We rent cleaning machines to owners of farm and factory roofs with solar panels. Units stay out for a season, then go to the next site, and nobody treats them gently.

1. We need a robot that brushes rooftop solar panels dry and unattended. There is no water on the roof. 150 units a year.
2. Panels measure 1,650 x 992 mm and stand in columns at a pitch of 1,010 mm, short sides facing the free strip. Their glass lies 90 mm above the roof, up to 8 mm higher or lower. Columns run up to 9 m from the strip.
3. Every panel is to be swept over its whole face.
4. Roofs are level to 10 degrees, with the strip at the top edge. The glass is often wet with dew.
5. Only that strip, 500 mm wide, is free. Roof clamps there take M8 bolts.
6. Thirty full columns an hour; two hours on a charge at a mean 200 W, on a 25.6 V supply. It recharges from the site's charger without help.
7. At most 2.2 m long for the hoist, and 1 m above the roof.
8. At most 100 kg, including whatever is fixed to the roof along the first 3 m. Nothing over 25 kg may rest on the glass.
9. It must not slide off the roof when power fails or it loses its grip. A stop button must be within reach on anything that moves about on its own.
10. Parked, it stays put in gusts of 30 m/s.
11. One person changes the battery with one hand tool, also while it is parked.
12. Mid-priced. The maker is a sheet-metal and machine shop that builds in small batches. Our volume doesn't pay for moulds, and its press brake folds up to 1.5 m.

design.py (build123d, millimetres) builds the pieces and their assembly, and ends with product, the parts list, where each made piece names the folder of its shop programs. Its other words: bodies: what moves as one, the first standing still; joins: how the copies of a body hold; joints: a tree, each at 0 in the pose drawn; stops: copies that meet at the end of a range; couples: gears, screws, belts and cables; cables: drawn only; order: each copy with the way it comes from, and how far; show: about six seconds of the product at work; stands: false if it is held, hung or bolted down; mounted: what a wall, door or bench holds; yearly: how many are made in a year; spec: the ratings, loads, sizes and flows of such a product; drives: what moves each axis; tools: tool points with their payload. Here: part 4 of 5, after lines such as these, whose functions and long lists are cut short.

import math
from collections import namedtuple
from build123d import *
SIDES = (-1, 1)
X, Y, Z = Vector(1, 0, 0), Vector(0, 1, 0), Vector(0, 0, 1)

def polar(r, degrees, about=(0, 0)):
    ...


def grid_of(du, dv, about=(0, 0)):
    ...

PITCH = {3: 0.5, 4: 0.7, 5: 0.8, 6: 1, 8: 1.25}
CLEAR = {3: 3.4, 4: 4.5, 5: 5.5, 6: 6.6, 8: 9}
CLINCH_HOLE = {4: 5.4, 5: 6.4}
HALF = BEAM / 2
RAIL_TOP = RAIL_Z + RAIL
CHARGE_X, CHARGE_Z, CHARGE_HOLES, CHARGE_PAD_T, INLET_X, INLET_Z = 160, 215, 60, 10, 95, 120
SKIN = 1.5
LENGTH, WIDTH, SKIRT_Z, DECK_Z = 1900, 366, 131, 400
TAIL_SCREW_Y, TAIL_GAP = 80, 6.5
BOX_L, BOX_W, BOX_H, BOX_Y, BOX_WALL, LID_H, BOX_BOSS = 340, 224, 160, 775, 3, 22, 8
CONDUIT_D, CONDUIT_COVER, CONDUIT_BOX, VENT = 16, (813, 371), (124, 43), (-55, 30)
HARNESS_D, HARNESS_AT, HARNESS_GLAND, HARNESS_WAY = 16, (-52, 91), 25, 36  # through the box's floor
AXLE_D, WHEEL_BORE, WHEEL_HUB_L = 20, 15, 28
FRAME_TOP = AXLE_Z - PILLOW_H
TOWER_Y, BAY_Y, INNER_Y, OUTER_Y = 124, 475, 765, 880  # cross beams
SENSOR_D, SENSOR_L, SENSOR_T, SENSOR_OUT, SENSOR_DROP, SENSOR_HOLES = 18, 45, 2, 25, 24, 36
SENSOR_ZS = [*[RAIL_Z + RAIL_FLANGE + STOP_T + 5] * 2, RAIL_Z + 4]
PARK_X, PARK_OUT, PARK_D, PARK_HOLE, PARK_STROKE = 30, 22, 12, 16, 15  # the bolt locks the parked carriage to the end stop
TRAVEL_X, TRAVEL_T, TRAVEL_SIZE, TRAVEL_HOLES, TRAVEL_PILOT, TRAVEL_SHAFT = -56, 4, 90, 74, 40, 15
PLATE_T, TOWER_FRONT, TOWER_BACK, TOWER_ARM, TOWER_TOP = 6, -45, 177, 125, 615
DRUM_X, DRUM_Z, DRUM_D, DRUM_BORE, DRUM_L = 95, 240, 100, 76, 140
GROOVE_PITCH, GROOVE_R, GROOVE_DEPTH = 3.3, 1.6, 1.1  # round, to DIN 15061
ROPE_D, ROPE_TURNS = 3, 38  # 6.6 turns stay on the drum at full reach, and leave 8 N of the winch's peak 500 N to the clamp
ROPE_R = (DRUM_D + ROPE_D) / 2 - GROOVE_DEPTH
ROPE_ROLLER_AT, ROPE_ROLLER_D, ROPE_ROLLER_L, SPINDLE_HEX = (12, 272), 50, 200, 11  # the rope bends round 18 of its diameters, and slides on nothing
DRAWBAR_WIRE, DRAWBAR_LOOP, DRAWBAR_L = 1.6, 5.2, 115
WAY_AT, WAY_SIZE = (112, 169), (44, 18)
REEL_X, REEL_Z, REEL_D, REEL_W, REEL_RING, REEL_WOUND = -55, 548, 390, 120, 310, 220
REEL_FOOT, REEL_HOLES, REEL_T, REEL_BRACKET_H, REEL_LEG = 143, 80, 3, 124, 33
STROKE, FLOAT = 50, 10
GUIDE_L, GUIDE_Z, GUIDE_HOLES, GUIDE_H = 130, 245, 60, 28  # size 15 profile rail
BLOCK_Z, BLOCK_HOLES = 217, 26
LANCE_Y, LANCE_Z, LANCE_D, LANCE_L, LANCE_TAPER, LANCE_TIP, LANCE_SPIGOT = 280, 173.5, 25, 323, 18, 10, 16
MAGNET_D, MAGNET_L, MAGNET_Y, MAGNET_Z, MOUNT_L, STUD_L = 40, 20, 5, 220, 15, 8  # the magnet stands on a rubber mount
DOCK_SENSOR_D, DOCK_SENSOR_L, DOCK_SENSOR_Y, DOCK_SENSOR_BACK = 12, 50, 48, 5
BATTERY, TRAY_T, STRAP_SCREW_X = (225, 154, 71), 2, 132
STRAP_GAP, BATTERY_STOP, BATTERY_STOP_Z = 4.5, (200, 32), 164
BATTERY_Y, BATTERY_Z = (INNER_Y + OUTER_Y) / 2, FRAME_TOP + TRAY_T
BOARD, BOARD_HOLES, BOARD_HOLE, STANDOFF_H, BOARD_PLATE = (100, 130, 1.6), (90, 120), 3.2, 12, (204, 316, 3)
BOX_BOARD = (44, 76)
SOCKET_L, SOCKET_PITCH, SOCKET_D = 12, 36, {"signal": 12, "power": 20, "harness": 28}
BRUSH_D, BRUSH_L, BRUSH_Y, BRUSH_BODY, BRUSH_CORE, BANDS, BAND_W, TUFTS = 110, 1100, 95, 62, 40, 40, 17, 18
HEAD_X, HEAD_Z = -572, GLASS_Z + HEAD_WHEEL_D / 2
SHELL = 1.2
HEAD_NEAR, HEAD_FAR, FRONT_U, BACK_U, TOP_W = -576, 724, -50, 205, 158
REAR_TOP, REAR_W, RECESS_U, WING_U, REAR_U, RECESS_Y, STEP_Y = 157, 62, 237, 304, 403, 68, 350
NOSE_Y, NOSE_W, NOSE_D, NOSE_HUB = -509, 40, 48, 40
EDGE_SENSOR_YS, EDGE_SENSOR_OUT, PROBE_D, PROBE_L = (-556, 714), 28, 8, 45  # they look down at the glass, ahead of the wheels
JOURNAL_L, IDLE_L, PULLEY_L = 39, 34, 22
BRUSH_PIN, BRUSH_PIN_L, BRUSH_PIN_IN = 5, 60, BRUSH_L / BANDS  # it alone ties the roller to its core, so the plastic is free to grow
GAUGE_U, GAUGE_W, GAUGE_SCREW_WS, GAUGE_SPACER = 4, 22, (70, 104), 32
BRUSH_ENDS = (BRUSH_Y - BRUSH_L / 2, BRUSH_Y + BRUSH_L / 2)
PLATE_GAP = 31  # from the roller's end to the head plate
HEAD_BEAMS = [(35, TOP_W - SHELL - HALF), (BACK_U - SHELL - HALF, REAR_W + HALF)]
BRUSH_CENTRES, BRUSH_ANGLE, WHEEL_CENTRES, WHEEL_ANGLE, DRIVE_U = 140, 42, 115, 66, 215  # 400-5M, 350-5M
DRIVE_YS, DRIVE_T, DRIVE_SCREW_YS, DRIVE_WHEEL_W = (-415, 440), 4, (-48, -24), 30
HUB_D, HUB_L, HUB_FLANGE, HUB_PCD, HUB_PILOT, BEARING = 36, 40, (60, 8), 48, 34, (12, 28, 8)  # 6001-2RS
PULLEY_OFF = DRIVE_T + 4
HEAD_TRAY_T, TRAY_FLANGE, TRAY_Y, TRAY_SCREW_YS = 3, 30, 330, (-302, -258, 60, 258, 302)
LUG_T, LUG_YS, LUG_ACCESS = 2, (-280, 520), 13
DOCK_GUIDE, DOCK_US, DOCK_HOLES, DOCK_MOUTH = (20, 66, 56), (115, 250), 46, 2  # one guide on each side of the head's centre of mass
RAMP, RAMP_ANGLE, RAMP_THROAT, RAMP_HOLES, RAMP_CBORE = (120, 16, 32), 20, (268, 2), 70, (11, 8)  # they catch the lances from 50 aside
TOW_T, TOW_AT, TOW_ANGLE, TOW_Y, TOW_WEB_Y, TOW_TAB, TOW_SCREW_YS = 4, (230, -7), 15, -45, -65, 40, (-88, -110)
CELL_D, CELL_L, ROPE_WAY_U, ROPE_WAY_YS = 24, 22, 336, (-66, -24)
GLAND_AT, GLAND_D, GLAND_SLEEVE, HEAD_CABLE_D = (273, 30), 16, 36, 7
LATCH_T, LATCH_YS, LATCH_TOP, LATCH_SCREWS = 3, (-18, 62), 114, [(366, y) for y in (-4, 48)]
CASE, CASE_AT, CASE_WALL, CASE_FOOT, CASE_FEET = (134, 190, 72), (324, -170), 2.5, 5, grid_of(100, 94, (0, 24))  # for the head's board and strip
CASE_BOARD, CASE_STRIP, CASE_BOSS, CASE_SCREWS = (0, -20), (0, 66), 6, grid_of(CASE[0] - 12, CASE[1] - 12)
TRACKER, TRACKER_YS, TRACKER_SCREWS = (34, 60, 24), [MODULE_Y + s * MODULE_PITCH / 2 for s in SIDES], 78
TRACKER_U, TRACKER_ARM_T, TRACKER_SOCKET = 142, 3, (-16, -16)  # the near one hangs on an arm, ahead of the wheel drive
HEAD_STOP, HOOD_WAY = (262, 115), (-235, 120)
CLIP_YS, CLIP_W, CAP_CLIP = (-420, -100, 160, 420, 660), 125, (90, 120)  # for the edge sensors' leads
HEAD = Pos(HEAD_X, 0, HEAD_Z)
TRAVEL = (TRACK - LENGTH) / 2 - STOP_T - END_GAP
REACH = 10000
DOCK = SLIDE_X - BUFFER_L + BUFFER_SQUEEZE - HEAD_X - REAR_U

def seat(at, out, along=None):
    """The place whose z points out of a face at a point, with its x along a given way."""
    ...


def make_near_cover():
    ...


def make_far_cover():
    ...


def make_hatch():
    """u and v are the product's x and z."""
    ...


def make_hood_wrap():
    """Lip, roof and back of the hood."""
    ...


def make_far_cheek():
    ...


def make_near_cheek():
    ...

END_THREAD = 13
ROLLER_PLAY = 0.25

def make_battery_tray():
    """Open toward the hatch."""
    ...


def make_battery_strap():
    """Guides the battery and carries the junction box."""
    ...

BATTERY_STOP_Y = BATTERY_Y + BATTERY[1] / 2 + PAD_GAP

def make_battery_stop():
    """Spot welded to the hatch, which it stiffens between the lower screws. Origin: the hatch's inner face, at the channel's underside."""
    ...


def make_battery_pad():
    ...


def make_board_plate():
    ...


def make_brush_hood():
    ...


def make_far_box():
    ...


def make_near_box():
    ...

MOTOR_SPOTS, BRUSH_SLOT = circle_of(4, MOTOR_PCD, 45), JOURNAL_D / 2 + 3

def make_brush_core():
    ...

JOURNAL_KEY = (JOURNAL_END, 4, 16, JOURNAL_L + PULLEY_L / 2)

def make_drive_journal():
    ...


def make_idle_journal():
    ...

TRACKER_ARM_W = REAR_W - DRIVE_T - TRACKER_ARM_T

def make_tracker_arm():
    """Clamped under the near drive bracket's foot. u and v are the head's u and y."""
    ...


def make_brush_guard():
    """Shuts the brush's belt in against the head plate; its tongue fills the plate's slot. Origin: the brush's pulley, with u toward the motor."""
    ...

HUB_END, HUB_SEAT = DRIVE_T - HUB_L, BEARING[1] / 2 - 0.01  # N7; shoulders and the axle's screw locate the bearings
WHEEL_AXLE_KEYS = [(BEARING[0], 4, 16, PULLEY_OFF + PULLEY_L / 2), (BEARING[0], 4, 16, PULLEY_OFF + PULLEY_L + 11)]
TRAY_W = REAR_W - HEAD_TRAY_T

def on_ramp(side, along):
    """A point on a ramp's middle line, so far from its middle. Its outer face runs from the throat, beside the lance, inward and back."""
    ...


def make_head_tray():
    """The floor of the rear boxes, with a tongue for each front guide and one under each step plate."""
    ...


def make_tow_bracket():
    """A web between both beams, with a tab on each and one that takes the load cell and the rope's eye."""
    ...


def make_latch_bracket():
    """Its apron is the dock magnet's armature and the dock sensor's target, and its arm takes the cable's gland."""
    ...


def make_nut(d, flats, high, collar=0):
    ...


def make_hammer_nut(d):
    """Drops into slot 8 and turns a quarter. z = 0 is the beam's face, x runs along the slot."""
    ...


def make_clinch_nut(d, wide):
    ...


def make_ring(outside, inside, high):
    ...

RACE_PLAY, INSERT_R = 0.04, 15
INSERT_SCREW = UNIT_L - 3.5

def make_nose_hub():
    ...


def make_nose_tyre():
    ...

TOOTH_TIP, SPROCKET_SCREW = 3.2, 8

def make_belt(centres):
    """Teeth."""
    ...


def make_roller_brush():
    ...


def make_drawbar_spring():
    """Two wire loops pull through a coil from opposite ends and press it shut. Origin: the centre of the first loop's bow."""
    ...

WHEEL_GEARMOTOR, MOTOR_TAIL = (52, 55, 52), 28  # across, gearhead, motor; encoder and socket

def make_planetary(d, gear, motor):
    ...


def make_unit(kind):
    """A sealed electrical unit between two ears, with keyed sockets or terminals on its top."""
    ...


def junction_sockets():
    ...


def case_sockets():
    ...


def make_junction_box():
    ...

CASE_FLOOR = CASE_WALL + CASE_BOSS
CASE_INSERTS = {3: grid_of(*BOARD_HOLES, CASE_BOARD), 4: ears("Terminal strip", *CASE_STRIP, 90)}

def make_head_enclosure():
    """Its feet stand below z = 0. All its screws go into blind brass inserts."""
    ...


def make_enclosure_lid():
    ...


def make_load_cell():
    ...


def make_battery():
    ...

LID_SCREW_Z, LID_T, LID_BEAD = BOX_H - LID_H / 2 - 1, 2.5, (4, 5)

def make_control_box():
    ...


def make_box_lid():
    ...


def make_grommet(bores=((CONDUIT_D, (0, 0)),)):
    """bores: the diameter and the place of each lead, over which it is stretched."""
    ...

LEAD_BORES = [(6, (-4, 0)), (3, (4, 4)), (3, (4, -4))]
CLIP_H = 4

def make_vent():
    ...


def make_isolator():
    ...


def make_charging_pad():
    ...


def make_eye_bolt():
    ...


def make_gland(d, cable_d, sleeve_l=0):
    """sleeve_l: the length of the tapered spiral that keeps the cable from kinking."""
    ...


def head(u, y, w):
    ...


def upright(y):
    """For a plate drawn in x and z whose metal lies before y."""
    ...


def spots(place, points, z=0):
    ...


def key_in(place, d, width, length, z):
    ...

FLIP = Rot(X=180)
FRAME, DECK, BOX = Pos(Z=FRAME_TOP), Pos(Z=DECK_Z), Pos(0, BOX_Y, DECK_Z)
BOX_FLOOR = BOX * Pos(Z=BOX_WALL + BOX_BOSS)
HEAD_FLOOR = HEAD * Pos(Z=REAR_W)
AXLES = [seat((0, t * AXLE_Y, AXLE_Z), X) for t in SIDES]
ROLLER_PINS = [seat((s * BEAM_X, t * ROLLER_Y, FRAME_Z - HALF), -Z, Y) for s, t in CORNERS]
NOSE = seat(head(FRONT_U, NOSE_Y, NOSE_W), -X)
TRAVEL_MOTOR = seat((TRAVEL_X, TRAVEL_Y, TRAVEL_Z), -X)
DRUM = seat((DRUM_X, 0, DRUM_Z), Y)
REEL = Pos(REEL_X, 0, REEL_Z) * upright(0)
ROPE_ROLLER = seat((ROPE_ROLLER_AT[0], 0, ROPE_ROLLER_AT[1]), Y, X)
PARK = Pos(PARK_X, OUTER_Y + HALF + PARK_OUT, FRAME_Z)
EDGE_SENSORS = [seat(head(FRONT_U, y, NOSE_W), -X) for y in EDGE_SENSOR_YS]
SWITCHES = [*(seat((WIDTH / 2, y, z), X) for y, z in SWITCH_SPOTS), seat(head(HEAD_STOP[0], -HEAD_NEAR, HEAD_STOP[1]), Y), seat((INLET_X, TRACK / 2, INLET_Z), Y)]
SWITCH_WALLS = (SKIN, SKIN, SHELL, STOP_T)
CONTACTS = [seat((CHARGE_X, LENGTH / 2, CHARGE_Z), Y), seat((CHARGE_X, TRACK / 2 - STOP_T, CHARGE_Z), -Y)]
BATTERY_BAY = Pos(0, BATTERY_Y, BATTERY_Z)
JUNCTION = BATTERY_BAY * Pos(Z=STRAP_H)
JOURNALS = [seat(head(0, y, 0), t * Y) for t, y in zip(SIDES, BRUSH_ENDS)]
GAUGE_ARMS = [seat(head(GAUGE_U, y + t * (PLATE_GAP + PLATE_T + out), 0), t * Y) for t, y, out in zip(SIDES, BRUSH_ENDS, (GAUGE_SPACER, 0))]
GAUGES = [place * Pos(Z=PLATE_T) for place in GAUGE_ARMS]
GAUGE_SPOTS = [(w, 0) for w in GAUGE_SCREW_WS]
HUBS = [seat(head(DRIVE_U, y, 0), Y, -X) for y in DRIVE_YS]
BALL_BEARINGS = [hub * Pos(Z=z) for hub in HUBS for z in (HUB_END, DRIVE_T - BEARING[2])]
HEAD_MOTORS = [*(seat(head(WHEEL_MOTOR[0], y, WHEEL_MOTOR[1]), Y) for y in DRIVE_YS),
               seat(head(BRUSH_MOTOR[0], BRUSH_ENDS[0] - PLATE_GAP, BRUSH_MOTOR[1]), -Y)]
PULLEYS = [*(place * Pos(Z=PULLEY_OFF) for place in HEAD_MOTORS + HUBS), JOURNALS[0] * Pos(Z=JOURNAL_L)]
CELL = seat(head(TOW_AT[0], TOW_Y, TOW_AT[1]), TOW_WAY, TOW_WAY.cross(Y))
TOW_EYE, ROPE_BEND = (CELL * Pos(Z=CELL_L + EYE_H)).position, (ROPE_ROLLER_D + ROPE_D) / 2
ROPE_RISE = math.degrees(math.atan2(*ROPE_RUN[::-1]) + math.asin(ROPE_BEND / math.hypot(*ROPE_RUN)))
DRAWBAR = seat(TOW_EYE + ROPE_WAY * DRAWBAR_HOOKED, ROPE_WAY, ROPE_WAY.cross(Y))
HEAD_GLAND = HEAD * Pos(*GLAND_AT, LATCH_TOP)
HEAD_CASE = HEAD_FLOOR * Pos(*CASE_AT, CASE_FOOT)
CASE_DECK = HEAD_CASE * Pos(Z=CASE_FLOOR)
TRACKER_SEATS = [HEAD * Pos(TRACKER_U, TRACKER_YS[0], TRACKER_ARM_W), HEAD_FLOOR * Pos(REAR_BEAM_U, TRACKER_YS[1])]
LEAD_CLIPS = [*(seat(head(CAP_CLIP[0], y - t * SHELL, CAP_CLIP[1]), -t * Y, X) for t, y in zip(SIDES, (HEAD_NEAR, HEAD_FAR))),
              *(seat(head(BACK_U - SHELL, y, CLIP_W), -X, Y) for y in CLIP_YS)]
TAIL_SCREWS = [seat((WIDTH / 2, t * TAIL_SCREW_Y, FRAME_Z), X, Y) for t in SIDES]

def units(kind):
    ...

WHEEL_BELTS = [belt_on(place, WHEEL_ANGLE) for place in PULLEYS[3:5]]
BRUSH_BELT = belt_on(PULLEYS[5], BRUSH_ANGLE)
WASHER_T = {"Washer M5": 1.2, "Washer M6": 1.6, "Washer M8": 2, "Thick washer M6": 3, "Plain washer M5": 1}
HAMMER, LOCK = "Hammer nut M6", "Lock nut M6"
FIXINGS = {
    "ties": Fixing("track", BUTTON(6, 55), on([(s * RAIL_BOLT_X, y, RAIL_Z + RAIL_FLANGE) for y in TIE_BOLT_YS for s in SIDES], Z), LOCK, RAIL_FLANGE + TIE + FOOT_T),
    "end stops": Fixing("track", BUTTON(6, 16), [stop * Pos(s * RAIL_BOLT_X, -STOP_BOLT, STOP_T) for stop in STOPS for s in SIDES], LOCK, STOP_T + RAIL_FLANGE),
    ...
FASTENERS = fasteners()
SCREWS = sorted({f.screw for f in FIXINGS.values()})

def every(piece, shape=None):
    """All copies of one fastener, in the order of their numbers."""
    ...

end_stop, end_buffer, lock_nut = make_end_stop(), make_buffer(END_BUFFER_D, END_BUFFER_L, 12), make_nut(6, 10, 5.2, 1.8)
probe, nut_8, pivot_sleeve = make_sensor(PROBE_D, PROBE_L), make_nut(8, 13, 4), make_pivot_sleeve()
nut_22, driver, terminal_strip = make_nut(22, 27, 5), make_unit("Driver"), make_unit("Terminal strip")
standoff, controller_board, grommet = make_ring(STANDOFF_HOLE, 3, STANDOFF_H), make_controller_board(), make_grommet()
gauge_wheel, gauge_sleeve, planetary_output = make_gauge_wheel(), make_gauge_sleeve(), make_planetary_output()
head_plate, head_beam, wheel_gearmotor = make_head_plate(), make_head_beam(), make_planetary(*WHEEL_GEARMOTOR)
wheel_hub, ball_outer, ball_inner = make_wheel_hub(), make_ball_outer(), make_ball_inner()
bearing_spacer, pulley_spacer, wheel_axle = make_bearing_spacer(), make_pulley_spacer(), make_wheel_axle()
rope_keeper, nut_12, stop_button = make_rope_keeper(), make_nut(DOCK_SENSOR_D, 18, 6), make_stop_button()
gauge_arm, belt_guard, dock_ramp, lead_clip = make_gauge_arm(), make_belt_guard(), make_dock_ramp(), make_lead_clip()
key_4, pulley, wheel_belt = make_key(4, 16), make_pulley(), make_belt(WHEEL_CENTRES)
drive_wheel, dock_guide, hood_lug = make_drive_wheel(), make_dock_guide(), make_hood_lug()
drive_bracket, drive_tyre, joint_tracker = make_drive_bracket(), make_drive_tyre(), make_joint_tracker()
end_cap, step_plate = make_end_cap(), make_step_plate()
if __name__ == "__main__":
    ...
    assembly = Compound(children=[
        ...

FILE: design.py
        # Battery and electrics
        Pos(0, BATTERY_Y, FRAME_TOP) * make_battery_tray(),  # Battery tray-1
        BATTERY_BAY * make_battery(),  # Battery-1
        Pos(0, LENGTH / 2, BATTERY_STOP_Z) * make_battery_stop(),  # Battery stop-1
        Pos(Z=BATTERY_STOP_Z + TRAY_T + BATTERY_STOP[1] / 2) * upright(BATTERY_STOP_Y) * make_battery_pad(),  # Battery pad-1
        BATTERY_BAY * make_battery_strap(),  # Battery strap-1
        JUNCTION * make_junction_box(),  # Junction box-1
        units("Step-up converter")[0] * make_unit("Step-up converter"),  # Step-up converter-1
        *[place * stop_button for place in SWITCHES[::2]],  # Stop button
        SWITCHES[1] * make_isolator(),  # Isolator-1
        *[place * Pos(Z=-wall) * FLIP * nut_22 for place, wall in zip(SWITCHES, SWITCH_WALLS)],  # Panel nut
        CONTACTS[0] * make_charging_pad(),  # Charging pad-1
        BOX * make_control_box(),  # Control box-1
        BOX * make_box_lid(),  # Box lid-1
        BOX * seat((VENT[0], -BOX_L / 2, VENT[1]), -Y) * make_vent(),  # Vent plug-1
        BOX * Pos(*HARNESS_AT) * FLIP * make_gland(HARNESS_GLAND, HARNESS_D),  # Harness gland-1
        BOX * Pos(*HARNESS_AT, BOX_WALL) * make_nut(HARNESS_GLAND, 30, 5),  # Harness nut-1
        BOX_FLOOR * make_board_plate(),  # Board plate-1
        *[place * driver for place in units("Driver")],  # Motor driver
        units("Contactor")[0] * make_unit("Contactor"),  # Contactor-1
        units("Fuse holder")[0] * make_unit("Fuse holder"),  # Fuse holder-1
        units("Radio")[0] * make_unit("Radio"),  # Radio-1
        *[place * terminal_strip for place in (*units("Terminal strip"), CASE_DECK * Pos(*CASE_STRIP) * Rot(Z=90))],  # Terminal strip
        *[place * standoff for place in spots(BOX_FLOOR, grid_of(*BOARD_HOLES, BOX_BOARD))],  # Standoff
        BOX_FLOOR * Pos(*BOX_BOARD, STANDOFF_H) * controller_board,  # Controller board-1
        CASE_DECK * Pos(*CASE_BOARD) * controller_board,  # Controller board-2
        seat((-WIDTH / 2, *CONDUIT_COVER), -X) * grommet,  # Grommet-1
        BOX * seat((-BOX_W / 2, *CONDUIT_BOX), -X) * grommet,  # Grommet-2
        # Covers
        DECK * make_near_cover(),  # Near cover-1
        DECK * make_far_cover(),  # Far cover-1
        upright(LENGTH / 2 + SKIN) * make_hatch(),  # Hatch-1
        DECK * make_hood_wrap(),  # Hood wrap-1
        *[place * Pos(Z=-SKIN - TAIL_GAP) * make_ring(16, CLEAR[6], TAIL_GAP) for place in TAIL_SCREWS],  # Tail spacer
        DECK * make_near_cheek(),  # Near cheek-1
        DECK * make_far_cheek(),  # Far cheek-1
        # Head: brush
        seat(head(0, BRUSH_Y, 0), Y) * make_roller_brush(),  # Roller brush-1
        seat(head(0, BRUSH_Y, 0), Y) * make_brush_core(),  # Brush core-1
        JOURNALS[0] * make_drive_journal(),  # Drive journal-1
        JOURNALS[1] * make_idle_journal(),  # Idle journal-1
        JOURNALS[0] * seat((-BRUSH_PIN_L / 2, 0, -BRUSH_PIN_IN), X) * make_ring(BRUSH_PIN, 3, BRUSH_PIN_L),  # Spring pin-1
        *[place * gauge_arm for place in GAUGE_ARMS],  # Gauge arm
        *[place * make_ring(16, CLEAR[6], GAUGE_SPACER) for place in spots(GAUGE_ARMS[0], GAUGE_SPOTS, -GAUGE_SPACER)],  # Gauge spacer
        *[place * gauge_wheel for place in GAUGES],  # Gauge wheel
        *[place * gauge_sleeve for place in GAUGES],  # Gauge sleeve
        HEAD_MOTORS[2] * make_planetary(62, 60, 85),  # Brush gearmotor-1
        HEAD_MOTORS[2] * planetary_output,  # Brush output-1
        BRUSH_BELT * make_belt(BRUSH_CENTRES),  # Brush belt-1
        BRUSH_BELT * make_brush_guard(),  # Brush guard-1
        # Head: frame and wheel drives
        *[HEAD * upright(y) * head_plate for y in (BRUSH_ENDS[0] - PLATE_GAP, BRUSH_ENDS[1] + PLATE_GAP + PLATE_T)],  # Head plate
        *[seat(head(u, BRUSH_Y, w), Y) * head_beam for u, w in HEAD_BEAMS],  # Head beam
        *[HEAD * Pos(Y=y) * drive_bracket for y in DRIVE_YS],  # Drive bracket
        *[place * wheel_gearmotor for place in HEAD_MOTORS[:2]],  # Wheel gearmotor
        *[place * planetary_output for place in HEAD_MOTORS[:2]],  # Wheel output
        *[place * wheel_hub for place in HUBS],  # Wheel hub
        *[place * ball_outer for place in BALL_BEARINGS],  # Bearing outer ring
        *[place * ball_inner for place in BALL_BEARINGS],  # Bearing inner ring
        *[place * Pos(Z=HUB_END + BEARING[2]) * bearing_spacer for place in HUBS],  # Bearing spacer
        *[place * Pos(Z=DRIVE_T) * pulley_spacer for place in HUBS],  # Pulley spacer
        *[place * wheel_axle for place in HUBS],  # Wheel axle
        *[key_in(place, *key) * key_4 for place in HUBS for key in WHEEL_AXLE_KEYS],  # Key 4x16
        key_in(JOURNALS[0], *JOURNAL_KEY) * key_4,  # Key 4x16
        *[place * pulley for place in PULLEYS],  # Pulley
        *[place * wheel_belt for place in WHEEL_BELTS],  # Wheel belt
        *[place * belt_guard for place in WHEEL_BELTS],  # Belt guard
        *[place * Pos(Z=PULLEY_OFF + PULLEY_L) * drive_wheel for place in HUBS],  # Drive wheel
        *[place * Pos(Z=PULLEY_OFF + PULLEY_L) * drive_tyre for place in HUBS],  # Drive tyre
        # Head: tray, dock fittings and covers
        HEAD * make_head_tray(),  # Head tray-1
        *[HEAD_FLOOR * Pos(u, t * LANCE_Y, -HEAD_TRAY_T) * dock_guide for u in DOCK_US for t in SIDES],  # Dock guide
        *[HEAD * Pos(*on_ramp(s, 0), TRAY_W) * Rot(Z=-s * RAMP_ANGLE) * dock_ramp for s in SIDES],  # Dock ramp
        HEAD * make_tow_bracket(),  # Tow bracket-1
        CELL * make_load_cell(),  # Load cell-1
        CELL * Pos(Z=CELL_L) * make_eye_bolt(),  # Eye bolt-1
        DRAWBAR * make_drawbar_spring(),  # Drawbar spring-1
        CELL * Pos(Z=-TOW_T) * FLIP * lock_nut,  # Stud nut
        HEAD * make_latch_bracket(),  # Latch bracket-1
        HEAD_GLAND * make_gland(GLAND_D, HEAD_CABLE_D, GLAND_SLEEVE),  # Cable gland-1
        HEAD_GLAND * Pos(Z=-LATCH_T) * FLIP * make_nut(GLAND_D, 22, 5),  # Gland nut-1
        HEAD_CASE * make_head_enclosure(),  # Head enclosure-1
        HEAD_CASE * Pos(Z=CASE[2]) * make_enclosure_lid(),  # Enclosure lid-1
        units("Gyro")[0] * make_unit("Gyro"),  # Gyro-1
        units("Step-down converter")[0] * make_unit("Step-down converter"),  # Step-down converter-1
        HEAD * Pos(Z=TRACKER_ARM_W) * make_tracker_arm(),  # Tracker arm-1
        *[place * joint_tracker for place in TRACKER_SEATS],  # Joint tracker
        *[place * Pos(Z=EDGE_SENSOR_OUT) * probe for place in EDGE_SENSORS],  # Edge sensor
        *[place * side * nut_8 for place in EDGE_SENSORS for side in (Location(), Pos(Z=-SHELL) * FLIP)],  # Thin nut M8
        seat(head(BACK_U, *HOOD_WAY), X) * make_grommet(LEAD_BORES),  # Lead grommet-1
        *[place * lead_clip for place in LEAD_CLIPS],  # Lead clip
        HEAD * make_brush_hood(),  # Brush hood-1
        *[HEAD * Pos(Y=y) * hood_lug for y in LUG_YS],  # Hood lug
        *[HEAD * upright(y) * end_cap for y in (HEAD_NEAR + SHELL, HEAD_FAR)],  # End cap
        HEAD * make_near_box(),  # Near box-1
        HEAD * make_far_box(),  # Far box-1
        *[HEAD * upright(y) * step_plate for y in (SHELL - STEP_Y, STEP_Y)],  # Step plate
        NOSE * Pos(Z=ROLLER_PLAY) * make_nose_hub(),  # Nose hub-1
        NOSE * Pos(Z=ROLLER_PLAY) * make_nose_tyre(),  # Nose tyre-1
        # Fasteners
        *every("Button screw M4x10"),  # Button screw M4x10
        *every("Button screw M4x16"),  # Button screw M4x16
        *every("Button screw M4x8"),  # Button screw M4x8
        *every("Button screw M5x12"),  # Button screw M5x12
        *every("Button screw M5x16"),  # Button screw M5x16
        *every("Button screw M5x8"),  # Button screw M5x8
        *every("Button screw M6x12"),  # Button screw M6x12
        *every("Button screw M6x16"),  # Button screw M6x16
        *every("Button screw M6x30"),  # Button screw M6x30
        *every("Button screw M6x40"),  # Button screw M6x40
        *every("Button screw M6x55"),  # Button screw M6x55
        *every("Button screw M6x8"),  # Button screw M6x8
        *every("Button screw M8x20"),  # Button screw M8x20
        *every("Button screw M8x25"),  # Button screw M8x25
        *every("Button screw M8x40"),  # Button screw M8x40
        *every("Cap screw M3x8"),  # Cap screw M3x8
        *every("Cap screw M4x12"),  # Cap screw M4x12
        *every("Cap screw M4x16"),  # Cap screw M4x16
        *every("Cap screw M4x20"),  # Cap screw M4x20
        *every("Cap screw M5x20"),  # Cap screw M5x20
        *every("Cap screw M5x30"),  # Cap screw M5x30
        *every("Cap screw M6x10"),  # Cap screw M6x10
        *every("Cap screw M6x12"),  # Cap screw M6x12
        *every("Cap screw M6x14"),  # Cap screw M6x14
        *every("Cap screw M6x18"),  # Cap screw M6x18
        *every("Cap screw M6x20"),  # Cap screw M6x20
        *every("Cap screw M6x30"),  # Cap screw M6x30
        *every("Cap screw M6x45"),  # Cap screw M6x45
        *every("Cap screw M6x50"),  # Cap screw M6x50
        *every("Cap screw M6x70"),  # Cap screw M6x70
        *every("Hexagon screw M6x10"),  # Hexagon screw M6x10
        *every("Hexagon screw M6x16"),  # Hexagon screw M6x16
        *every("Hexagon screw M6x50"),  # Hexagon screw M6x50
        *every(HAMMER, make_hammer_nut(6)),  # Hammer nut M6
        *every("Hammer nut M4", make_hammer_nut(4)),  # Hammer nut M4
        *every(LOCK, lock_nut),  # Lock nut M6
        *every("Clinch nut M4", make_clinch_nut(4, 7.9)),  # Clinch nut M4
        *every("Clinch nut M5", make_clinch_nut(5, 8.7)),  # Clinch nut M5
        *every("Washer M5", make_ring(15, 5.3, WASHER_T["Washer M5"])),  # Washer M5
        *every("Washer M6", make_ring(18, 6.4, WASHER_T["Washer M6"])),  # Washer M6
        *every("Washer M8", make_ring(24, 8.4, WASHER_T["Washer M8"])),  # Washer M8
        *every("Thick washer M6", make_ring(17, 6.4, WASHER_T["Thick washer M6"])),  # Thick washer M6
        *every("Plain washer M5", make_ring(10, 5.3, WASHER_T["Plain washer M5"])),  # Plain washer M5
    ])


# ================================================================ product

def n(piece, *numbers):
    return [f"{piece}-{k}" for k in numbers or (1,)]


def upto(piece, count):
    return n(piece, *range(1, count + 1))


def ones(*pieces):
    return [f"{piece}-1" for piece in pieces]


def made(material, finish, *pieces):
    return {piece: {"folder": piece.lower().replace(" ", "_"), "material": material, "finish": finish} for piece in pieces}


def bought(name, finish, material, grams, *threads, **words):
    return {"bought": name, "finish": finish, "material": material, "grams": grams, **({"threads": list(threads)} if threads else {}), **words}


def thread(d, start, end, male=False, pitch=None):
    return {"male": male, "d": d, "pitch": pitch or PITCH[d], "from": list(start), "to": list(end)}


def threads(d, points, z0, z1):
    return [thread(d, (*point, z0), (*point, z1)) for point in points]


PAINT, SILVER, DARK, BLACK, ZINC, STAINLESS = "#d9dacf paint", "aluminium", "#34373c paint", "black plastic", "zinc steel", "stainless steel"
AL_SECTION, AL_SHEET, AL_BAR, SHAFTING = "aluminium 6063-T6", "aluminium 5052-H32", "aluminium 6061-T6", "stainless steel 303"
TRAVEL_UNIT = "brushless gear motor 24 V 120 W, gearbox 42:1, 60 rpm, 19.1 N m, with encoder and power-off brake, IP65"
WINCH_UNIT = "brushless worm gear motor 24 V 150 W, gearbox 60:1, 50 rpm, 15 N m, with encoder and power-off brake, IP65"
BRUSH_UNIT = "brushless planetary gear motor 48 V 120 W, 10:1, 300 rpm, 3.2 N m, with Hall sensors, IP65"
WHEEL_UNIT = "brushless planetary gear motor 48 V 40 W, 52:1, 57 rpm, 4.5 N m, with encoder, IP65"
LIFT_UNIT = "self-locking linear actuator 24 V 30 W, 500 N, stroke 50, with end switches and encoder, IP65"
REEL_UNIT = "constant-force spring cable reel, pull 32 N, with 6-way 15 A slip ring, RS485 encoder, steel inserts and 12 m of aramid-cored PUR cable 2 x 1 mm2 + two screened pairs"
ROPE = "UV-proof rope 3 mm x 12.8 m, HMPE core in a polyester braid, 6 g/m, breaks at 4 kN"
ROLLER_UNIT = "stainless conveyor roller 50 x 200 with sealed ball bearings and sprung hexagon spindle 11"
PARK_UNIT = "solenoid bolt 24 V 6 W, pin 12, stroke 15, locked by its spring, with position switch, IP65"
PILLOW_UNIT, FLANGE_UNIT, GUIDE_UNIT = "sealed pillow block bearing KP004", "sealed self-aligning flange bearing KFL004", "profile rail guide HGR15 x 130 with block HGH15CA"
HUB_BEARING = "sealed ball bearing 6001-2RS, 12 x 28 x 8"
WHEEL_130, WHEEL_100, WHEEL_48 = "rubber wheel 130 x 35, keyed bore 15", "polyurethane wheel 100 x 20 with sealed ball bearings", "rubber roller 48 x 30, plain bore 16"
DRIVE_WHEEL = "drive wheel 100 x 30 with a siped, non-marking silicone tread of 45 Shore A, keyed bore 12"
MODULE = "solar module 1650 x 992 x 40"
SCREW_NORMS = {"Cap": "ISO4762", "Button": "ISO7380", "Hexagon": "ISO4017"}
INSERT_THREAD = thread(5, (INSERT_R, 0, INSERT_SCREW), (AXLE_D / 2, 0, INSERT_SCREW))
PROBE_THREAD = thread(PROBE_D, (0, 0, 0), (0, 0, 4 - PROBE_L), True, 1)
CHARGE_THREADS = threads(4, [(s * CHARGE_HOLES / 2, 0) for s in SIDES], 0, 8)
OUTPUT_THREAD = thread(5, (0, 0, PULLEY_OFF + PULLEY_L - 0.5), (0, 0, PULLEY_OFF + PULLEY_L - 0.5 - END_THREAD))

PIECES = {
    **made(AL_SECTION, SILVER, "Rail", "Tie", "Long beam", "Cross beam", "Top beam", "Post", "Head beam", "Brush core"),
    **made(AL_SHEET, PAINT, "Near cover", "Far cover", "Hatch", "Battery stop", "Hood wrap", "Near cheek", "Far cheek"),
    **made(AL_SHEET, PAINT, "Brush hood", "End cap", "Near box", "Far box", "Step plate", "Hood lug"),
    **made(AL_SHEET, SILVER, "Battery tray", "Battery strap", "Board plate", "Reel bracket", "Drive bracket", "Tracker arm"),
    **made(AL_SHEET, "black anodised aluminium", "Head tray", "Tow bracket"),
    **made(AL_BAR, "black anodised aluminium", "Winch plate", "Slide plate", "Lift beam", "Lance"),
    **made(AL_BAR, SILVER, "Head plate", "Gauge arm", "Drum barrel", "Drum flange", "Drum spacer", "Wheel hub"),
    **made("mild steel S235", ZINC, "End stop", "Hook", "Motor bracket"),
    **made("mild steel S235", DARK, "Latch bracket"),
    **made("stainless steel 304", STAINLESS, "Roof foot", "Sensor bracket"),
    **made(SHAFTING, STAINLESS, "Axle", "Roller pin", "Drum shaft", "Pivot sleeve", "Drive journal", "Idle journal", "Wheel axle", "Bearing spacer", "Pulley spacer"),
    **made("acetal (POM)", "#e6dfc0 plastic", "Guide roller"),
    **made("acetal (POM)", BLACK, "Rope keeper", "Dock guide", "Dock ramp"),
    **made("foam", "black rubber", "Battery pad"),
    **made("PA12", BLACK, "Upper guard", "Lower guard", "Belt guard", "Brush guard"),
    **made("FR4", "green", "Controller board"),
    "Module frame": bought(MODULE, SILVER, "aluminium", 3000, prop=True),
    "Module glass": bought(MODULE, "#1f2c5a paint", "glass", 15500, prop=True),
    "Module bearer": bought("module mounting rail 40 x 50", SILVER, "aluminium", 2800, prop=True),
    "Travel gearmotor": bought(TRAVEL_UNIT, DARK, "aluminium", 3300, *threads(6, grid_of(TRAVEL_HOLES, TRAVEL_HOLES), 0, -14)),
    "Travel output": bought(TRAVEL_UNIT, "steel", "steel", 200),
    "Winch gearmotor": bought(WINCH_UNIT, DARK, "aluminium", 2500),
    "Winch output": bought(WINCH_UNIT, "steel", "steel", 200),
    "Brush gearmotor": bought(BRUSH_UNIT, DARK, "aluminium", 1500, *threads(5, MOTOR_SPOTS, 0, -11)),
    "Brush output": bought(BRUSH_UNIT, "steel", "steel", 60, OUTPUT_THREAD),
    "Wheel gearmotor": bought(WHEEL_UNIT, DARK, "aluminium", 950, *threads(5, MOTOR_SPOTS, 0, -11)),
    "Wheel output": bought(WHEEL_UNIT, "steel", "steel", 60, OUTPUT_THREAD),
    "Lift actuator": bought(LIFT_UNIT, DARK, "aluminium", 750),
    "Actuator rod": bought(LIFT_UNIT, STAINLESS, "stainless steel", 100),
    "Parking bolt": bought(PARK_UNIT, DARK, "steel", 300),

    "Parking pin": bought(PARK_UNIT, STAINLESS, "stainless steel", 40),
    "Reel case": bought(REEL_UNIT, "#3d566e plastic", "PP", 1500, *(thread(6, (REEL_FOOT - REEL_X, *p), (REEL_FOOT - REEL_X - 10, *p)) for p in grid_of(REEL_HOLES, REEL_HOLES))),
    "Reel drum": bought(REEL_UNIT, "#c9b93a plastic", "PP", 3800),
    "Pillow block": bought(PILLOW_UNIT, ZINC, "zinc", 130),
    "Pillow insert": bought(PILLOW_UNIT, "steel", "steel", 60, INSERT_THREAD),
    "Flange unit": bought(FLANGE_UNIT, ZINC, "zinc", 110),
    "Flange insert": bought(FLANGE_UNIT, "steel", "steel", 60, INSERT_THREAD),
    "Bearing outer ring": bought(HUB_BEARING, "steel", "steel", 15),
    "Bearing inner ring": bought(HUB_BEARING, "steel", "steel", 7),
    "Guide rail": bought(GUIDE_UNIT, "steel", "steel", 190),
    "Guide block": bought(GUIDE_UNIT, "steel", "steel", 180, *(thread(4, (GUIDE_H, *p), (GUIDE_H - 6, *p)) for p in grid_of(BLOCK_HOLES, BLOCK_HOLES))),
    "Wheel rim": bought(WHEEL_130, SILVER, "aluminium", 200),
    "Tyre": bought(WHEEL_130, "black rubber", "rubber", 210),
    "Gauge wheel": bought(WHEEL_100, "#85878a plastic", "polyurethane", 125),
    "Gauge sleeve": bought(WHEEL_100, "steel", "steel", 35),
    "Drive wheel": bought(DRIVE_WHEEL, "#85878a plastic", "PA6-GF30", 120),
    "Drive tyre": bought(DRIVE_WHEEL, "#85878a plastic", "silicone", 75),
    "Nose hub": bought(WHEEL_48, "#b9bcc0 plastic", "acetal (POM)", 44),
    "Nose tyre": bought(WHEEL_48, "black rubber", "rubber", 18),
    "Small sprocket": bought("sprocket 06B-1, 14 teeth, keyed bore 15", "steel", "steel", 110, thread(5, (-15, 0, SPROCKET_SCREW), (-TRAVEL_SHAFT / 2, 0, SPROCKET_SCREW))),
    "Large sprocket": bought("sprocket 06B-1, 21 teeth, keyed bore 20", "steel", "steel", 240, thread(5, (-20, 0, SPROCKET_SCREW), (-AXLE_D / 2, 0, SPROCKET_SCREW))),
    "Chain": bought("roller chain 06B-1, 46 links", "blackened steel", "steel", 180),
    "Pulley": bought("timing pulley 24-5M-15, keyed bore 12", SILVER, "aluminium", 48),
    "Brush belt": bought("toothed belt 400-5M-15", "black rubber", "rubber", 24),
    "Wheel belt": bought("toothed belt 350-5M-15", "black rubber", "rubber", 23),
    "Roller brush": bought("roller brush 110 x 1100, bore 40, PA66 bristles 0.2", "#7d6552 plastic", "nylon bristles", 2300),
    "Spring pin": bought(f"spring pin ISO 8752 {BRUSH_PIN} x {BRUSH_PIN_L}", STAINLESS, "stainless steel", 6),
    "Wound rope": bought(ROPE, BLACK, "polyester", 76),
    "Rope end": bought(ROPE, BLACK, "polyester", 0.4),
    "Rope roller": bought(ROLLER_UNIT, STAINLESS, "stainless steel", 420),
    "Roller spindle": bought(ROLLER_UNIT, STAINLESS, "stainless steel", 190),
    "Drawbar spring": bought("nylon-coated drawbar spring 15 x 75, 0.4 N/mm, travel 50, bears 1.5 kN when shut", BLACK, "stainless steel", 15),
    "Rope clamp": bought("two-groove clamp plate for 3 mm rope", STAINLESS, "stainless steel", 8),
    "Load cell": bought("tension load cell 500 N, breaks at 1.5 kN, M6, with amplifier 24 V to 0-10 V, IP67", STAINLESS, "stainless steel", 60,
                        thread(6, (0, 0, 0), (0, 0, -13), True), thread(6, (0, 0, CELL_L), (0, 0, CELL_L - 14))),
    "Buffer": bought("rubber buffer 20 x 25, 40 Shore A, with M6 stud", "black rubber", "rubber", 14, thread(6, (0, 0, 0), (0, 0, -STUD_L), True)),
    "Magnet mount": bought("rubber mount 20 x 15, 40 Shore A, with two M6 studs", "black rubber", "rubber", 16,
                           thread(6, (0, 0, 0), (0, 0, -STUD_L), True), thread(6, (0, 0, MOUNT_L), (0, 0, MOUNT_L + STUD_L), True)),
    "End buffer": bought("rubber buffer 25 x 30, 45 Shore A, with M6 stud", "black rubber", "rubber", 24, thread(6, (0, 0, 0), (0, 0, -12), True)),
    "Dock magnet": bought("permanent holding magnet 40 x 20, 250 N, released by 24 V 6 W", ZINC, "steel", 150, thread(6, (0, 0, 0), (0, 0, STUD_L + 2))),
    "Track sensor": bought("short inductive sensor M18, 24 V, range 16, IP67", "nickel", "brass", 60, thread(18, (0, 0, 0), (0, 0, 4 - SENSOR_L), True, 1)),
    "Dock sensor": bought("inductive sensor M12, 24 V, range 8, IP67", STAINLESS, "stainless steel", 30, thread(DOCK_SENSOR_D, (0, 0, 0), (0, 0, 4 - DOCK_SENSOR_L), True, 1)),
    "Edge sensor": bought("side-looking diffuse optical sensor M8, 24 V, range 150, IP67", STAINLESS, "stainless steel", 15, PROBE_THREAD),
    "Joint tracker": bought("optical line tracking sensor 24 V 2 W, field 120 wide, with RS485, IP67", BLACK, "ABS", 90),
    "Gyro": bought("heading gyro module 24 V 1 W with RS485, IP67", BLACK, "ABS", 45),
    "Battery": bought("LiFePO4 battery pack 25.6 V 20 Ah 40 A, with protection board and thermistor, IP65", "#6b2a26 plastic", "ABS", 4400),
    "Junction box": bought("junction box 180 x 90 x 70 with keyed sockets, 40 A main fuse, 15 A charging fuse and blocking diode, IP65", "grey plastic", "ABS", 550),
    "Motor driver": bought("sealed motor driver 20 to 60 V 15 A with RS485, brake output and brake chopper", "black anodised aluminium", "aluminium", 160),
    "Step-up converter": bought("potted DC converter 24 V to 48 V, 8 A, 13 A for 2 s, with overload trip, IP67", "black anodised aluminium", "aluminium", 520),
    "Step-down converter": bought("potted DC converter 48 V to 24 V, 1 A, with input fuse, IP67", BLACK, "ABS", 40),
    "Contactor": bought("DC contactor 50 A, coil 24 V", BLACK, "PA6", 190),
    "Fuse holder": bought("fuse holder with five blade fuses, 25, 20, 20, 5 and 3 A", BLACK, "PA6", 50),
    "Radio": bought("LoRa radio modem 24 V 1 W with RS485", BLACK, "ABS", 50),
    "Terminal strip": bought("plug-in terminal strip 41 A, 8 ways", "grey plastic", "PA6", 60),
    "Stop button": bought("latching emergency stop button 22 mm, two break contacts 24 V 3 A, IP65", "red plastic", "PA6", 60, thread(22, (0, 0, 0), (0, 0, -14), True, 1.5)),
    "Isolator": bought("battery isolator switch 22 mm, 48 V 100 A, IP65", BLACK, "PA6", 80, thread(22, (0, 0, 0), (0, 0, -14), True, 1.5)),
    "Panel nut": bought("panel nut M22 x 1.5", BLACK, "PA6", 3, thread(22, (0, 0, 0), (0, 0, 5), pitch=1.5)),
    "Charging contact": bought("sprung two-pole charging contact 30 V 10 A, stroke 18, with brass inserts", "copper", "PA6", 80, *CHARGE_THREADS),
    "Charging pad": bought("two-pole charging pad 30 V 10 A, with brass inserts", "copper", "PA6", 60, *CHARGE_THREADS),
    "Charger inlet": bought("keyed two-pole panel inlet 22 mm, 60 V 20 A, IP67", BLACK, "PA6", 25, thread(22, (0, 0, 0), (0, 0, -14), True, 1.5)),
    "Control box": bought("enclosure 340 x 224 x 160 with sealed floor fixings and brass inserts, IP65", "#e3e2de plastic", "ASA", 800, thread(12, (VENT[0], -BOX_L / 2, VENT[1]), (VENT[0], BOX_WALL - BOX_L / 2, VENT[1]), pitch=1.5),
                          *(thread(4, (0, s * BOX_L / 2, LID_SCREW_Z), (0, s * (BOX_L / 2 - 8), LID_SCREW_Z)) for s in SIDES)),
    "Box lid": bought("gasketed lid for enclosure 340 x 224", "#e3e2de plastic", "ASA", 300),
    "Head enclosure": bought("enclosure 190 x 134 x 75 with keyed sockets and blind brass inserts, IP65", "grey plastic", "ASA", 380,
                             *threads(4, CASE_SCREWS, CASE[2], CASE[2] - 8), *threads(4, CASE_FEET, -CASE_FOOT, 0.5),
                             *(t for d, points in CASE_INSERTS.items() for t in threads(d, points, CASE_FLOOR, 1.5))),
    "Enclosure lid": bought("gasketed lid for enclosure 190 x 134", "grey plastic", "ASA", 70),
    "Vent plug": bought("breather plug M12", BLACK, "PA6", 4, thread(12, (0, 0, 0), (0, 0, -6), True, 1.5)),
    "Grommet": bought("grommet 20 / 16", "black rubber", "rubber EPDM", 2),
    "Lead grommet": bought("split grommet 20 for one 6 mm and two 3 mm leads", "black rubber", "rubber EPDM", 2),
    "Lead clip": bought("self-adhesive cable clip 4 mm", BLACK, "PA6", 1),
    "Cable gland": bought("cable gland M16 x 1.5 for 5 to 10, with bend protection, IP68", BLACK, "PA6", 12, thread(GLAND_D, (0, 0, 0), (0, 0, -9), True, 1.5)),
    "Gland nut": bought("gland nut M16 x 1.5", BLACK, "PA6", 2, thread(GLAND_D, (0, 0, 0), (0, 0, 5), pitch=1.5)),
    "Eye bolt": bought("eye bolt DIN 580 M6", STAINLESS, "stainless steel", 25, thread(6, (0, 0, 0), (0, 0, -13), True)),
    "Stud nut": {"bought": "ISO7040 M6"},
    "Harness gland": bought("cable gland M25 x 1.5 for 11 to 17, IP68", BLACK, "PA6", 20, thread(HARNESS_GLAND, (0, 0, 0), (0, 0, -9), True, 1.5)),
    "Harness nut": bought("gland nut M25 x 1.5", BLACK, "PA6", 3, thread(HARNESS_GLAND, (0, 0, 0), (0, 0, 5), pitch=1.5)),
    "Cable clamp": bought("two-part flat cable clamp 62 x 11, rubber lined", BLACK, "PA6", 18),
    "Thin nut M8": {"bought": "ISO4035 M8x1"},
    "Thin nut M12": {"bought": "ISO4035 M12x1"},
    "Thin nut M18": bought("sensor nut M18 x 1", "nickel", "brass", 8, thread(18, (0, 0, 0), (0, 0, 4), pitch=1)),
    "Tail spacer": bought(f"spacer sleeve 16 x 6.6 x {TAIL_GAP}", SILVER, "aluminium", 3),
    "Gauge spacer": bought(f"spacer sleeve 16 x 6.6 x {GAUGE_SPACER}", SILVER, "aluminium", 13),
    "Set screw": {"bought": "ISO4026 M5x5"},
    "Standoff": {"bought": f"STANDOFF M3x{STANDOFF_H}"},
    LOCK: {"bought": "ISO7040 M6"},
    **{f"Clinch nut M{d}": {"bought": f"CLINCH M{d}"} for d in CLINCH_HOLE},
    **{f"Hammer nut M{d}": bought(f"hammer nut M{d} for slot 8, with retaining leaf", ZINC, "steel", 3, thread(d, (0, 0, -0.4), (0, 0, -7.2))) for d in (4, 6)},
    **{washer: bought(f"large washer ISO 7093 {washer[-2:]}", STAINLESS, "stainless steel", grams) for washer, grams in zip(WASHER_T, (1.5, 2.8, 6.2))},
    "Thick washer M6": bought("heavy washer DIN 7349 M6", STAINLESS, "stainless steel", 4.6),
    "Plain washer M5": {"bought": "ISO7089 M5"},
    **{f"Key {w}x{length}": bought(f"parallel key DIN 6885 A {w} x {w} x {length}", "steel", "steel", grams) for w, length, grams in ((4, 16, 1.9), (5, 20, 3.7), (6, 20, 5.3))},
    **{screw: {"bought": f"{SCREW_NORMS[screw.split()[0]]} {screw.split()[-1]}", "finish": STAINLESS} for screw in SCREWS},
}

BODIES = {
    "track": [],
    "carriage": [*upto("Long beam", 2), *upto("Cross beam", 8), *upto("Pillow block", 4), *upto("Roller pin", 4), *upto("Hook", 4), *upto("Sensor bracket", 3),
                 *upto("Track sensor", 3), *upto("Thin nut M18", 6), *upto("Winch plate", 2), *upto("Post", 2), *upto("Top beam", 2), *upto("Rope keeper", 2),
                 *upto("Guide rail", 2), *upto("Panel nut", 2), *upto("Motor driver", 3), *upto("Standoff", 4), *upto("Grommet", 2), *upto("Tail spacer", 2), *upto("Cable clamp", 4),
                 *ones("Motor bracket", "Travel gearmotor", "Chain", "Parking bolt", "Winch gearmotor", "Flange unit", "Roller spindle", "Step-up converter", "Reel bracket", "Reel case", "Pivot sleeve",
                       "Lift actuator", "Battery tray", "Battery", "Battery pad", "Battery strap", "Junction box", "Stop button", "Isolator", "Charging pad",
                       "Control box", "Box lid", "Vent plug", "Board plate", "Contactor", "Fuse holder", "Radio", "Terminal strip", "Controller board",
                       "Harness gland", "Harness nut", "Upper guard", "Lower guard", "Near cover", "Far cover", "Hatch", "Battery stop", "Hood wrap", "Near cheek", "Far cheek")],
    "near axle": [*ones("Axle", "Key 6x20", "Large sprocket"), *n("Set screw", 1, 2, 9), *(c for p in ("Pillow insert", "Wheel rim", "Tyre", "Key 5x20") for c in n(p, 1, 2))],
    "far axle": ["Axle-2", *(c for p in ("Pillow insert", "Wheel rim", "Tyre", "Key 5x20", "Set screw") for c in n(p, 3, 4))],
    "travel rotor": [*ones("Travel output", "Small sprocket"), "Set screw-8"],
    **{f"guide roller {k}": n("Guide roller", k) for k in range(1, 5)},
    "park": ones("Parking pin"),
    "drum": [*ones("Drum shaft", "Drum barrel", "Wound rope", "Rope end", "Rope clamp", "Winch output", "Flange insert"), *upto("Drum flange", 2), *upto("Drum spacer", 2),
             "Set screw-5", *n("Key 6x20", 2, 3), "Key 5x20-5"],
    "reel": ones("Reel drum"),
    "rope roller": ones("Rope roller"),
    "lift": [*ones("Slide plate", "Lift beam", "Magnet mount", "Dock magnet", "Dock sensor", "Actuator rod"), *upto("Guide block", 2), *upto("Lance", 2), *upto("Buffer", 2),
             *upto("Thin nut M12", 2), "Pivot sleeve-2"],
    "head": [*ones("Brush gearmotor", "Brush belt", "Brush guard", "Tracker arm", "Head tray", "Tow bracket", "Load cell", "Eye bolt", "Drawbar spring", "Latch bracket", "Cable gland",
                   "Gland nut", "Head enclosure", "Enclosure lid", "Gyro", "Step-down converter", "Lead grommet", "Brush hood", "Near box", "Far box"),
             *(c for p in ("Head plate", "Head beam", "Gauge arm", "Gauge spacer", "Gauge sleeve", "Wheel gearmotor", "Wheel hub", "Wheel belt", "Belt guard", "Dock ramp",
                           "Drive bracket", "Joint tracker", "End cap", "Step plate", "Hood lug", "Edge sensor") for c in upto(p, 2)),
             *upto("Bearing outer ring", 4), *upto("Dock guide", 4), *upto("Thin nut M8", 4), *upto("Lead clip", len(LEAD_CLIPS)), *n("Flange unit", 2, 3),
             *n("Motor driver", 4, 5, 6), "Stud nut-3", "Terminal strip-2", "Controller board-2", "Stop button-2", "Panel nut-3", "Roller pin-5"],
    "brush": [*ones("Roller brush", "Brush core", "Drive journal", "Idle journal", "Spring pin"), *n("Flange insert", 2, 3), *n("Set screw", 6, 7), "Pulley-6", "Key 4x16-5"],
    "brush rotor": ["Brush output-1", "Pulley-3"],
    "nose wheel": ones("Nose hub", "Nose tyre"),
}
for k, end in enumerate(("near", "far"), 1):
    BODIES[f"{end} rotor"] = [f"Wheel output-{k}", f"Pulley-{k}"]
    BODIES[f"{end} wheel"] = [*(f"{p}-{k}" for p in ("Wheel axle", "Drive wheel", "Drive tyre", "Bearing spacer", "Pulley spacer")), f"Pulley-{k + 3}",
                              *n("Bearing inner ring", 2 * k - 1, 2 * k), *n("Key 4x16", 2 * k - 1, 2 * k)]
    BODIES[f"{end} gauge wheel"] = n("Gauge wheel", k)
for _, copy, key, _ in FASTENERS:
    BODIES[FIXINGS[key].body].append(copy)

JOINS = [
    # TIG seams, ground flush
    *([cheek, "Hood wrap-1", "weld"] for cheek in ones("Near cheek", "Far cheek")),
    *([cap, "Brush hood-1", "weld"] for cap in upto("End cap", 2)),
    ["Step plate-1", "Near box-1", "weld"], ["Step plate-2", "Far box-1", "weld"],
    # Spot welds
    *([lug, "Brush hood-1", "weld"] for lug in upto("Hood lug", 2)), ["Battery stop-1", "Hatch-1", "weld"],
    # Self-clinching parts and bearings
    *([copy, FIXINGS[key].host, "press"] for piece, copy, key, _ in FASTENERS if "Clinch" in piece),
    *([standoff, "Board plate-1", "press"] for standoff in upto("Standoff", 4)),
    *([f"Bearing outer ring-{k}", f"Wheel hub-{(k + 1) // 2}", "press"] for k in range(1, 5)),
    ["Wound rope-1", "Drum barrel-1", "linked"], ["Drawbar spring-1", "Eye bolt-1", "linked"],
    # The journals are bonded with epoxy; the spring pin takes the torque
    *([journal, "Brush core-1", "glue"] for journal in ones("Drive journal", "Idle journal")), ["Spring pin-1", "Drive journal-1", "press"],
    # Self-adhesive parts
    ["Battery pad-1", "Battery stop-1", "glue"],
    *([f"Lead clip-{k}", f"End cap-{k}" if k < 3 else "Brush hood-1", "glue"] for k in range(1, len(LEAD_CLIPS) + 1)),
    *([frame, bearer, "rests"] for frame in upto("Module frame", 3) for bearer in upto("Module bearer", 2)),
]


def hinge(name, parent, place, axis):
    return {"name": name, "type": "hinge", "on": parent, "moves": name, "at": place.position, "axis": axis}


JOINTS = [
    {"name": "travel", "type": "slide", "on": "track", "moves": "carriage", "at": [0, 0, RAIL_TOP], "axis": Y, "range": [-TRAVEL, TRAVEL]},
    {"name": "park", "type": "slide", "on": "carriage", "moves": "park", "at": PARK.position, "axis": -Z, "range": [0, PARK_STROKE], "after": {"travel": TRAVEL}},
    {"name": "lift", "type": "slide", "on": "carriage", "moves": "lift", "at": [TOWER_FRONT, 0, BLOCK_Z], "axis": Z, "range": [0, STROKE]},
    {"name": "reach", "type": "slide", "on": "lift", "moves": "head", "at": [HEAD_X + DOCK_US[1], 0, LANCE_Z], "axis": -X, "range": [-DOCK, REACH - DOCK], "comes_out": True},
    hinge("brush", "head", JOURNALS[0], Y), hinge("brush rotor", "head", HEAD_MOTORS[2], Y),
    hinge("near axle", "carriage", AXLES[0], X), hinge("far axle", "carriage", AXLES[1], X), hinge("travel rotor", "carriage", TRAVEL_MOTOR, X),
    *(hinge(f"guide roller {k}", "carriage", place, Z) for k, place in enumerate(ROLLER_PINS, 1)),
    hinge("drum", "carriage", DRUM, Y), hinge("rope roller", "carriage", ROPE_ROLLER, Y), hinge("reel", "carriage", REEL, Y), hinge("nose wheel", "head", NOSE, X),
    *(joint for end, hub, motor, gauge in zip(("near", "far"), HUBS, HEAD_MOTORS, GAUGES) for joint in
      (hinge(f"{end} wheel", "head", hub, Y), hinge(f"{end} rotor", "head", motor, Y), hinge(f"{end} gauge wheel", "head", gauge, Y))),
]

COUPLES = [
    {"follows": "near axle", "drive": "travel", "friction": True, "between": ["Tyre-1", "Rail-1"]},
    {"follows": "far axle", "drive": "travel", "friction": True, "between": ["Tyre-3", "Rail-3"]},
    {"follows": "travel rotor", "drive": "near axle", "between": ["Small sprocket-1", "Large sprocket-1"], "belt": "Chain-1"},
    {"follows": "brush rotor", "drive": "brush", "between": ["Pulley-3", "Pulley-6"], "belt": "Brush belt-1"},
    {"follows": "near rotor", "drive": "near wheel", "between": ["Pulley-1", "Pulley-4"], "belt": "Wheel belt-1"},
    {"follows": "far rotor", "drive": "far wheel", "between": ["Pulley-2", "Pulley-5"], "belt": "Wheel belt-2"},
    # The rope runs over its roller and winds on the drum. The reel is turned by the head's cable and its own spring; its ratio is that of the outer layer
    {"follows": "drum", "drive": "reach", "cable": True, "ratio": -180 / (math.pi * ROPE_R)},
    {"follows": "reel", "drive": "reach", "cable": True, "ratio": 360 / (math.pi * REEL_WOUND)},
]

DRIVES = [
    {"joint": "travel", "by": ones("Travel gearmotor", "Travel output"), "rated": 420, "peak": 780, "speed": 272, "brake": True},
    {"joint": "park", "by": ones("Parking bolt", "Parking pin"), "rated": 8, "peak": 15, "speed": 150},
    # The actuator has no brake, but its screw locks itself
    {"joint": "lift", "by": ones("Lift actuator", "Actuator rod"), "rated": 500, "peak": 600, "speed": 10, "brake": True},
    # The winch secures the head on the slope and draws it into the dock. It follows the wheels, keeps the rope at 10 N by the load cell (1.6 N, or 4 mm of the spring, a count),
    # and stops all drives when the rope goes slack or is snagged, or when the reel's encoder lags its own by 100 mm.
    # The two wheel drives move the head, and steer it by the joint trackers and the gyro. Over the last 400 to the dock it creeps at 50 mm/s, with the rope at 150 N at most.
    # Grip: the driven wheels carry 170 of the head's 200 N. Going out on the level they pull 45 N of rope, reel and rolling, and 15 N of brush, which can't press with more
    # than the 30 N that are left: a friction of 0.35, or 0.26 on a roof of 5 degrees. If their encoders outrun the winch's, the brush is slowed.
    {"joint": "reach", "by": ones("Winch gearmotor", "Winch output"), "rated": 290, "peak": 500, "speed": 264, "brake": True},
    {"joint": "brush", "by": ones("Brush gearmotor", "Brush output"), "rated": 3, "peak": 6, "speed": 1800},
    {"joint": "near wheel", "by": ones("Wheel gearmotor", "Wheel output"), "rated": 4.3, "peak": 9, "speed": 342},
    {"joint": "far wheel", "by": ["Wheel gearmotor-2", "Wheel output-2"], "rated": 4.3, "peak": 9, "speed": 342},
]

# The electrics. Currents are rated / peak; each driver allows its peak for 2 s.
# 25.6 V rail, 20 / 40 A: battery > 40 A fuse in the junction box > isolator > conduit, 2 x 6 mm2 > terminal strip 1. A 3 A fuse feeds board 1 and the radio (1 A).
# Switched 25.6 V rail: strip > contactor > fuses of drivers 1 (20 A), 2 (20 A) and 3 (5 A) and of the head (25 A). The carriage travels only while winch and head rest.
# The contactor's coil hangs on output 1 of board 1, in series with the stop buttons of carriage and head: either cuts all drives, and both brakes close.
# All other leads of the carriage plug into the junction box, and go up to the control box in one harness.
# 5 V rail, 0.5 A: the converter on each board, for its microcontroller and its RS485 port.
# Travel motor (8 / 15 A), encoder and brake: driver 1, travel cable. Winch motor (8 / 14 A), encoder and brake: driver 2, winch cable.
# Lift actuator (2 / 2.5 A), encoder and end switches: driver 3, actuator cable. Dock magnet and parking bolt: outputs 2 and 3 of board 1, a lead each.
# Track limits, tie counter, dock sensor and the bolt's switch: inputs 1 to 5 of board 1, a lead each. The carriage's stop button's second contact: input 6.
# 48 V rail, 6.4 / 12.8 A: the head's fuse > step-up converter (13 / 26 A in) > junction box > reel feed > 15 A slip ring > head cable, 2 x 1 mm2, which loses 2.8 / 5.5 V
# > terminal strip 2 > drivers 4 to 6 and the step-down converter. The same cable carries the RS485 pair and the pair of the head's stop button. Reel encoder: the bus, its own lead.
# 24 V rail of the head, 0.5 A: step-down converter > board 2 (own 2 A fuse) and its sensors.
# Near and far wheel motors (1.3 / 2.8 A) with encoders: drivers 4 and 5. Brush motor (3.5 / 6.9 A) with Hall sensors: driver 6.
# Edge sensors and load cell: inputs 1 to 3 of board 2. Joint trackers and gyro: its RS485 bus. All of them plug into the head's enclosure.
# Each board ends and biases the bus: it idles at 480 mV, and at 240 mV with the head switched off.
# Charging, 29 V 10 A: the site's charger, in a cabinet of its own > inlet on the end stop > contact > pad > 15 A fuse and diode in the junction box > battery;
# the diode keeps the pad dead. The carriage creeps past its far limit to park, and the bolt drops.

def cable(d, *runs, finish="black rubber"):
    """runs: a body's name, followed by the points on that body."""
    through, body = [], None
    for item in runs:
        if isinstance(item, str):
            body = item
        else:
            through.append([body, list(item)])
    return {"d": d, "finish": finish, "through": through}


def plug(name, box=JUNCTION, places=junction_sockets()):
    """Out of a socket, and straight through its plug."""
    return [(box * places[name][0] * Pos(Z=out)).position for out in (SOCKET_L, SOCKET_L + 16)]


def head_plug(name):
    return plug(name, HEAD_CASE, case_sockets())


def lane(name, x, to_y):
    """From the junction box over the far axle and down onto the cross beams."""
    start_x, _, z = plug(name)[1]
    return [*plug(name), (start_x + 0.2 * (x - start_x), 670, z - 22), (x - 0.2 * (x - start_x), 570, 192),
            (x, 500, LANE_Z + 1), (x, BAY_Y, LANE_Z), (x, 400, LANE_Z), *((x, y, LANE_Z) for y in (300, 200, 130, 106, 80, 0, -80, -106, -130, -300, -450, -490) if y >= to_y)]


def round_battery(name, side):
    """From the junction box over the battery's way out, and down beside it."""
    start_x, _, z = plug(name)[1]
    return [*plug(name), (start_x + side * 14, 911, z - 2), *((side * x, y, high) for x, y, high in ((75, 912, 250), (112, 912, 246), (127, 914, 226), (128, 920, 178)))]


def edge_lead(y, cap_y, way, clip_ys, bore, name):
    """From an edge sensor along the end cap and the hood's back wall, in their clips, and through the grommet. way: 1 if it runs toward +y."""
    wall, (w, across) = BACK_U - SHELL - CLIP_H, LEAD_BORES[bore][1]
    through = HOOD_WAY[0] - across
    return [*in_head((-33, y, NOSE_W), (-18, (y + cap_y) / 2, 44), (5, cap_y, 70), (50, cap_y, 110), *((CAP_CLIP[0] + s * 8, cap_y, CAP_CLIP[1]) for s in SIDES),
                     (170, cap_y, CLIP_W), (wall - 6, cap_y + way * 12, CLIP_W), (wall, cap_y + way * 40, CLIP_W), *((wall, clip_y + s * way * 8, CLIP_W) for clip_y in clip_ys for s in SIDES),
                     (wall - 4, through - way * 60, CLIP_W), (wall - 14, through - way * 16, CLIP_W), *((u, through, HOOD_WAY[1] + w) for u in (194, 201, 208))), *head_plug(name)[::-1]]


def hop(floor, start, end, rise=16):
    """A wire from one terminal up and over to another."""
    a, b = (floor * Pos(*start)).position, (floor * Pos(*end)).position
    return [a, a + (b - a) * 0.2 + Z * rise * 0.8, (a + b) / 2 + Z * rise * 1.1, a + (b - a) * 0.8 + Z * rise * 0.8, b]


def motor_plug(k):
    """The socket in the end of a wheel's gearmotor."""
    return (HEAD_MOTORS[k] * Pos(Z=-sum(WHEEL_GEARMOTOR[1:]) - MOTOR_TAIL)).position


def tracker_plug(k):
    return (TRACKER_SEATS[k] * Pos(TRACKER[0] / 2 + SOCKET_L, *TRACKER_SOCKET)).position


def in_head(*points):
    return [head(*point) for point in points]


LANE_Z, ROPE_Y, HARNESS_Y = WAY_AT[1], (1 - ROPE_TURNS) * GROOVE_PITCH / 2, BOX_Y + HARNESS_AT[1]
ROPE_WRAP = [polar(ROPE_BEND, angle, ROPE_ROLLER_AT) for angle in (90 + ROPE_RISE, 100, 85)]
LIMIT_Y, SENSOR_TOPS = OUTER_Y + HALF + SENSOR_OUT, [z + SENSOR_L for z in SENSOR_ZS]
CABLES = [
    # Conduit, rope, the rope's clamped end, and head cable
    cable(CONDUIT_D, "carriage", (-88, 899, 443), (-112, 899, 443), (-140, 899, 443), (-175, 895, 442), (-212, 878, 431), (-230, 850, 408), (-218, 824, 383), (-200, 815, 373),
          (-183, 813, 371), (-160, 813, 371), (-110, 813, 376), (-60, 813, 376), (-28, 813, 358), *plug("conduit")[::-1]),
    cable(ROPE_D, "head", (DRAWBAR * Pos(Z=DRAWBAR_L)).position, "carriage", *((x, ROPE_Y + 4, z) for x, z in ROPE_WRAP),
          (DRUM_X - 25, ROPE_Y, DRUM_Z + ROPE_R + 2), "drum", (DRUM_X, ROPE_Y, DRUM_Z + ROPE_R), finish=BLACK),
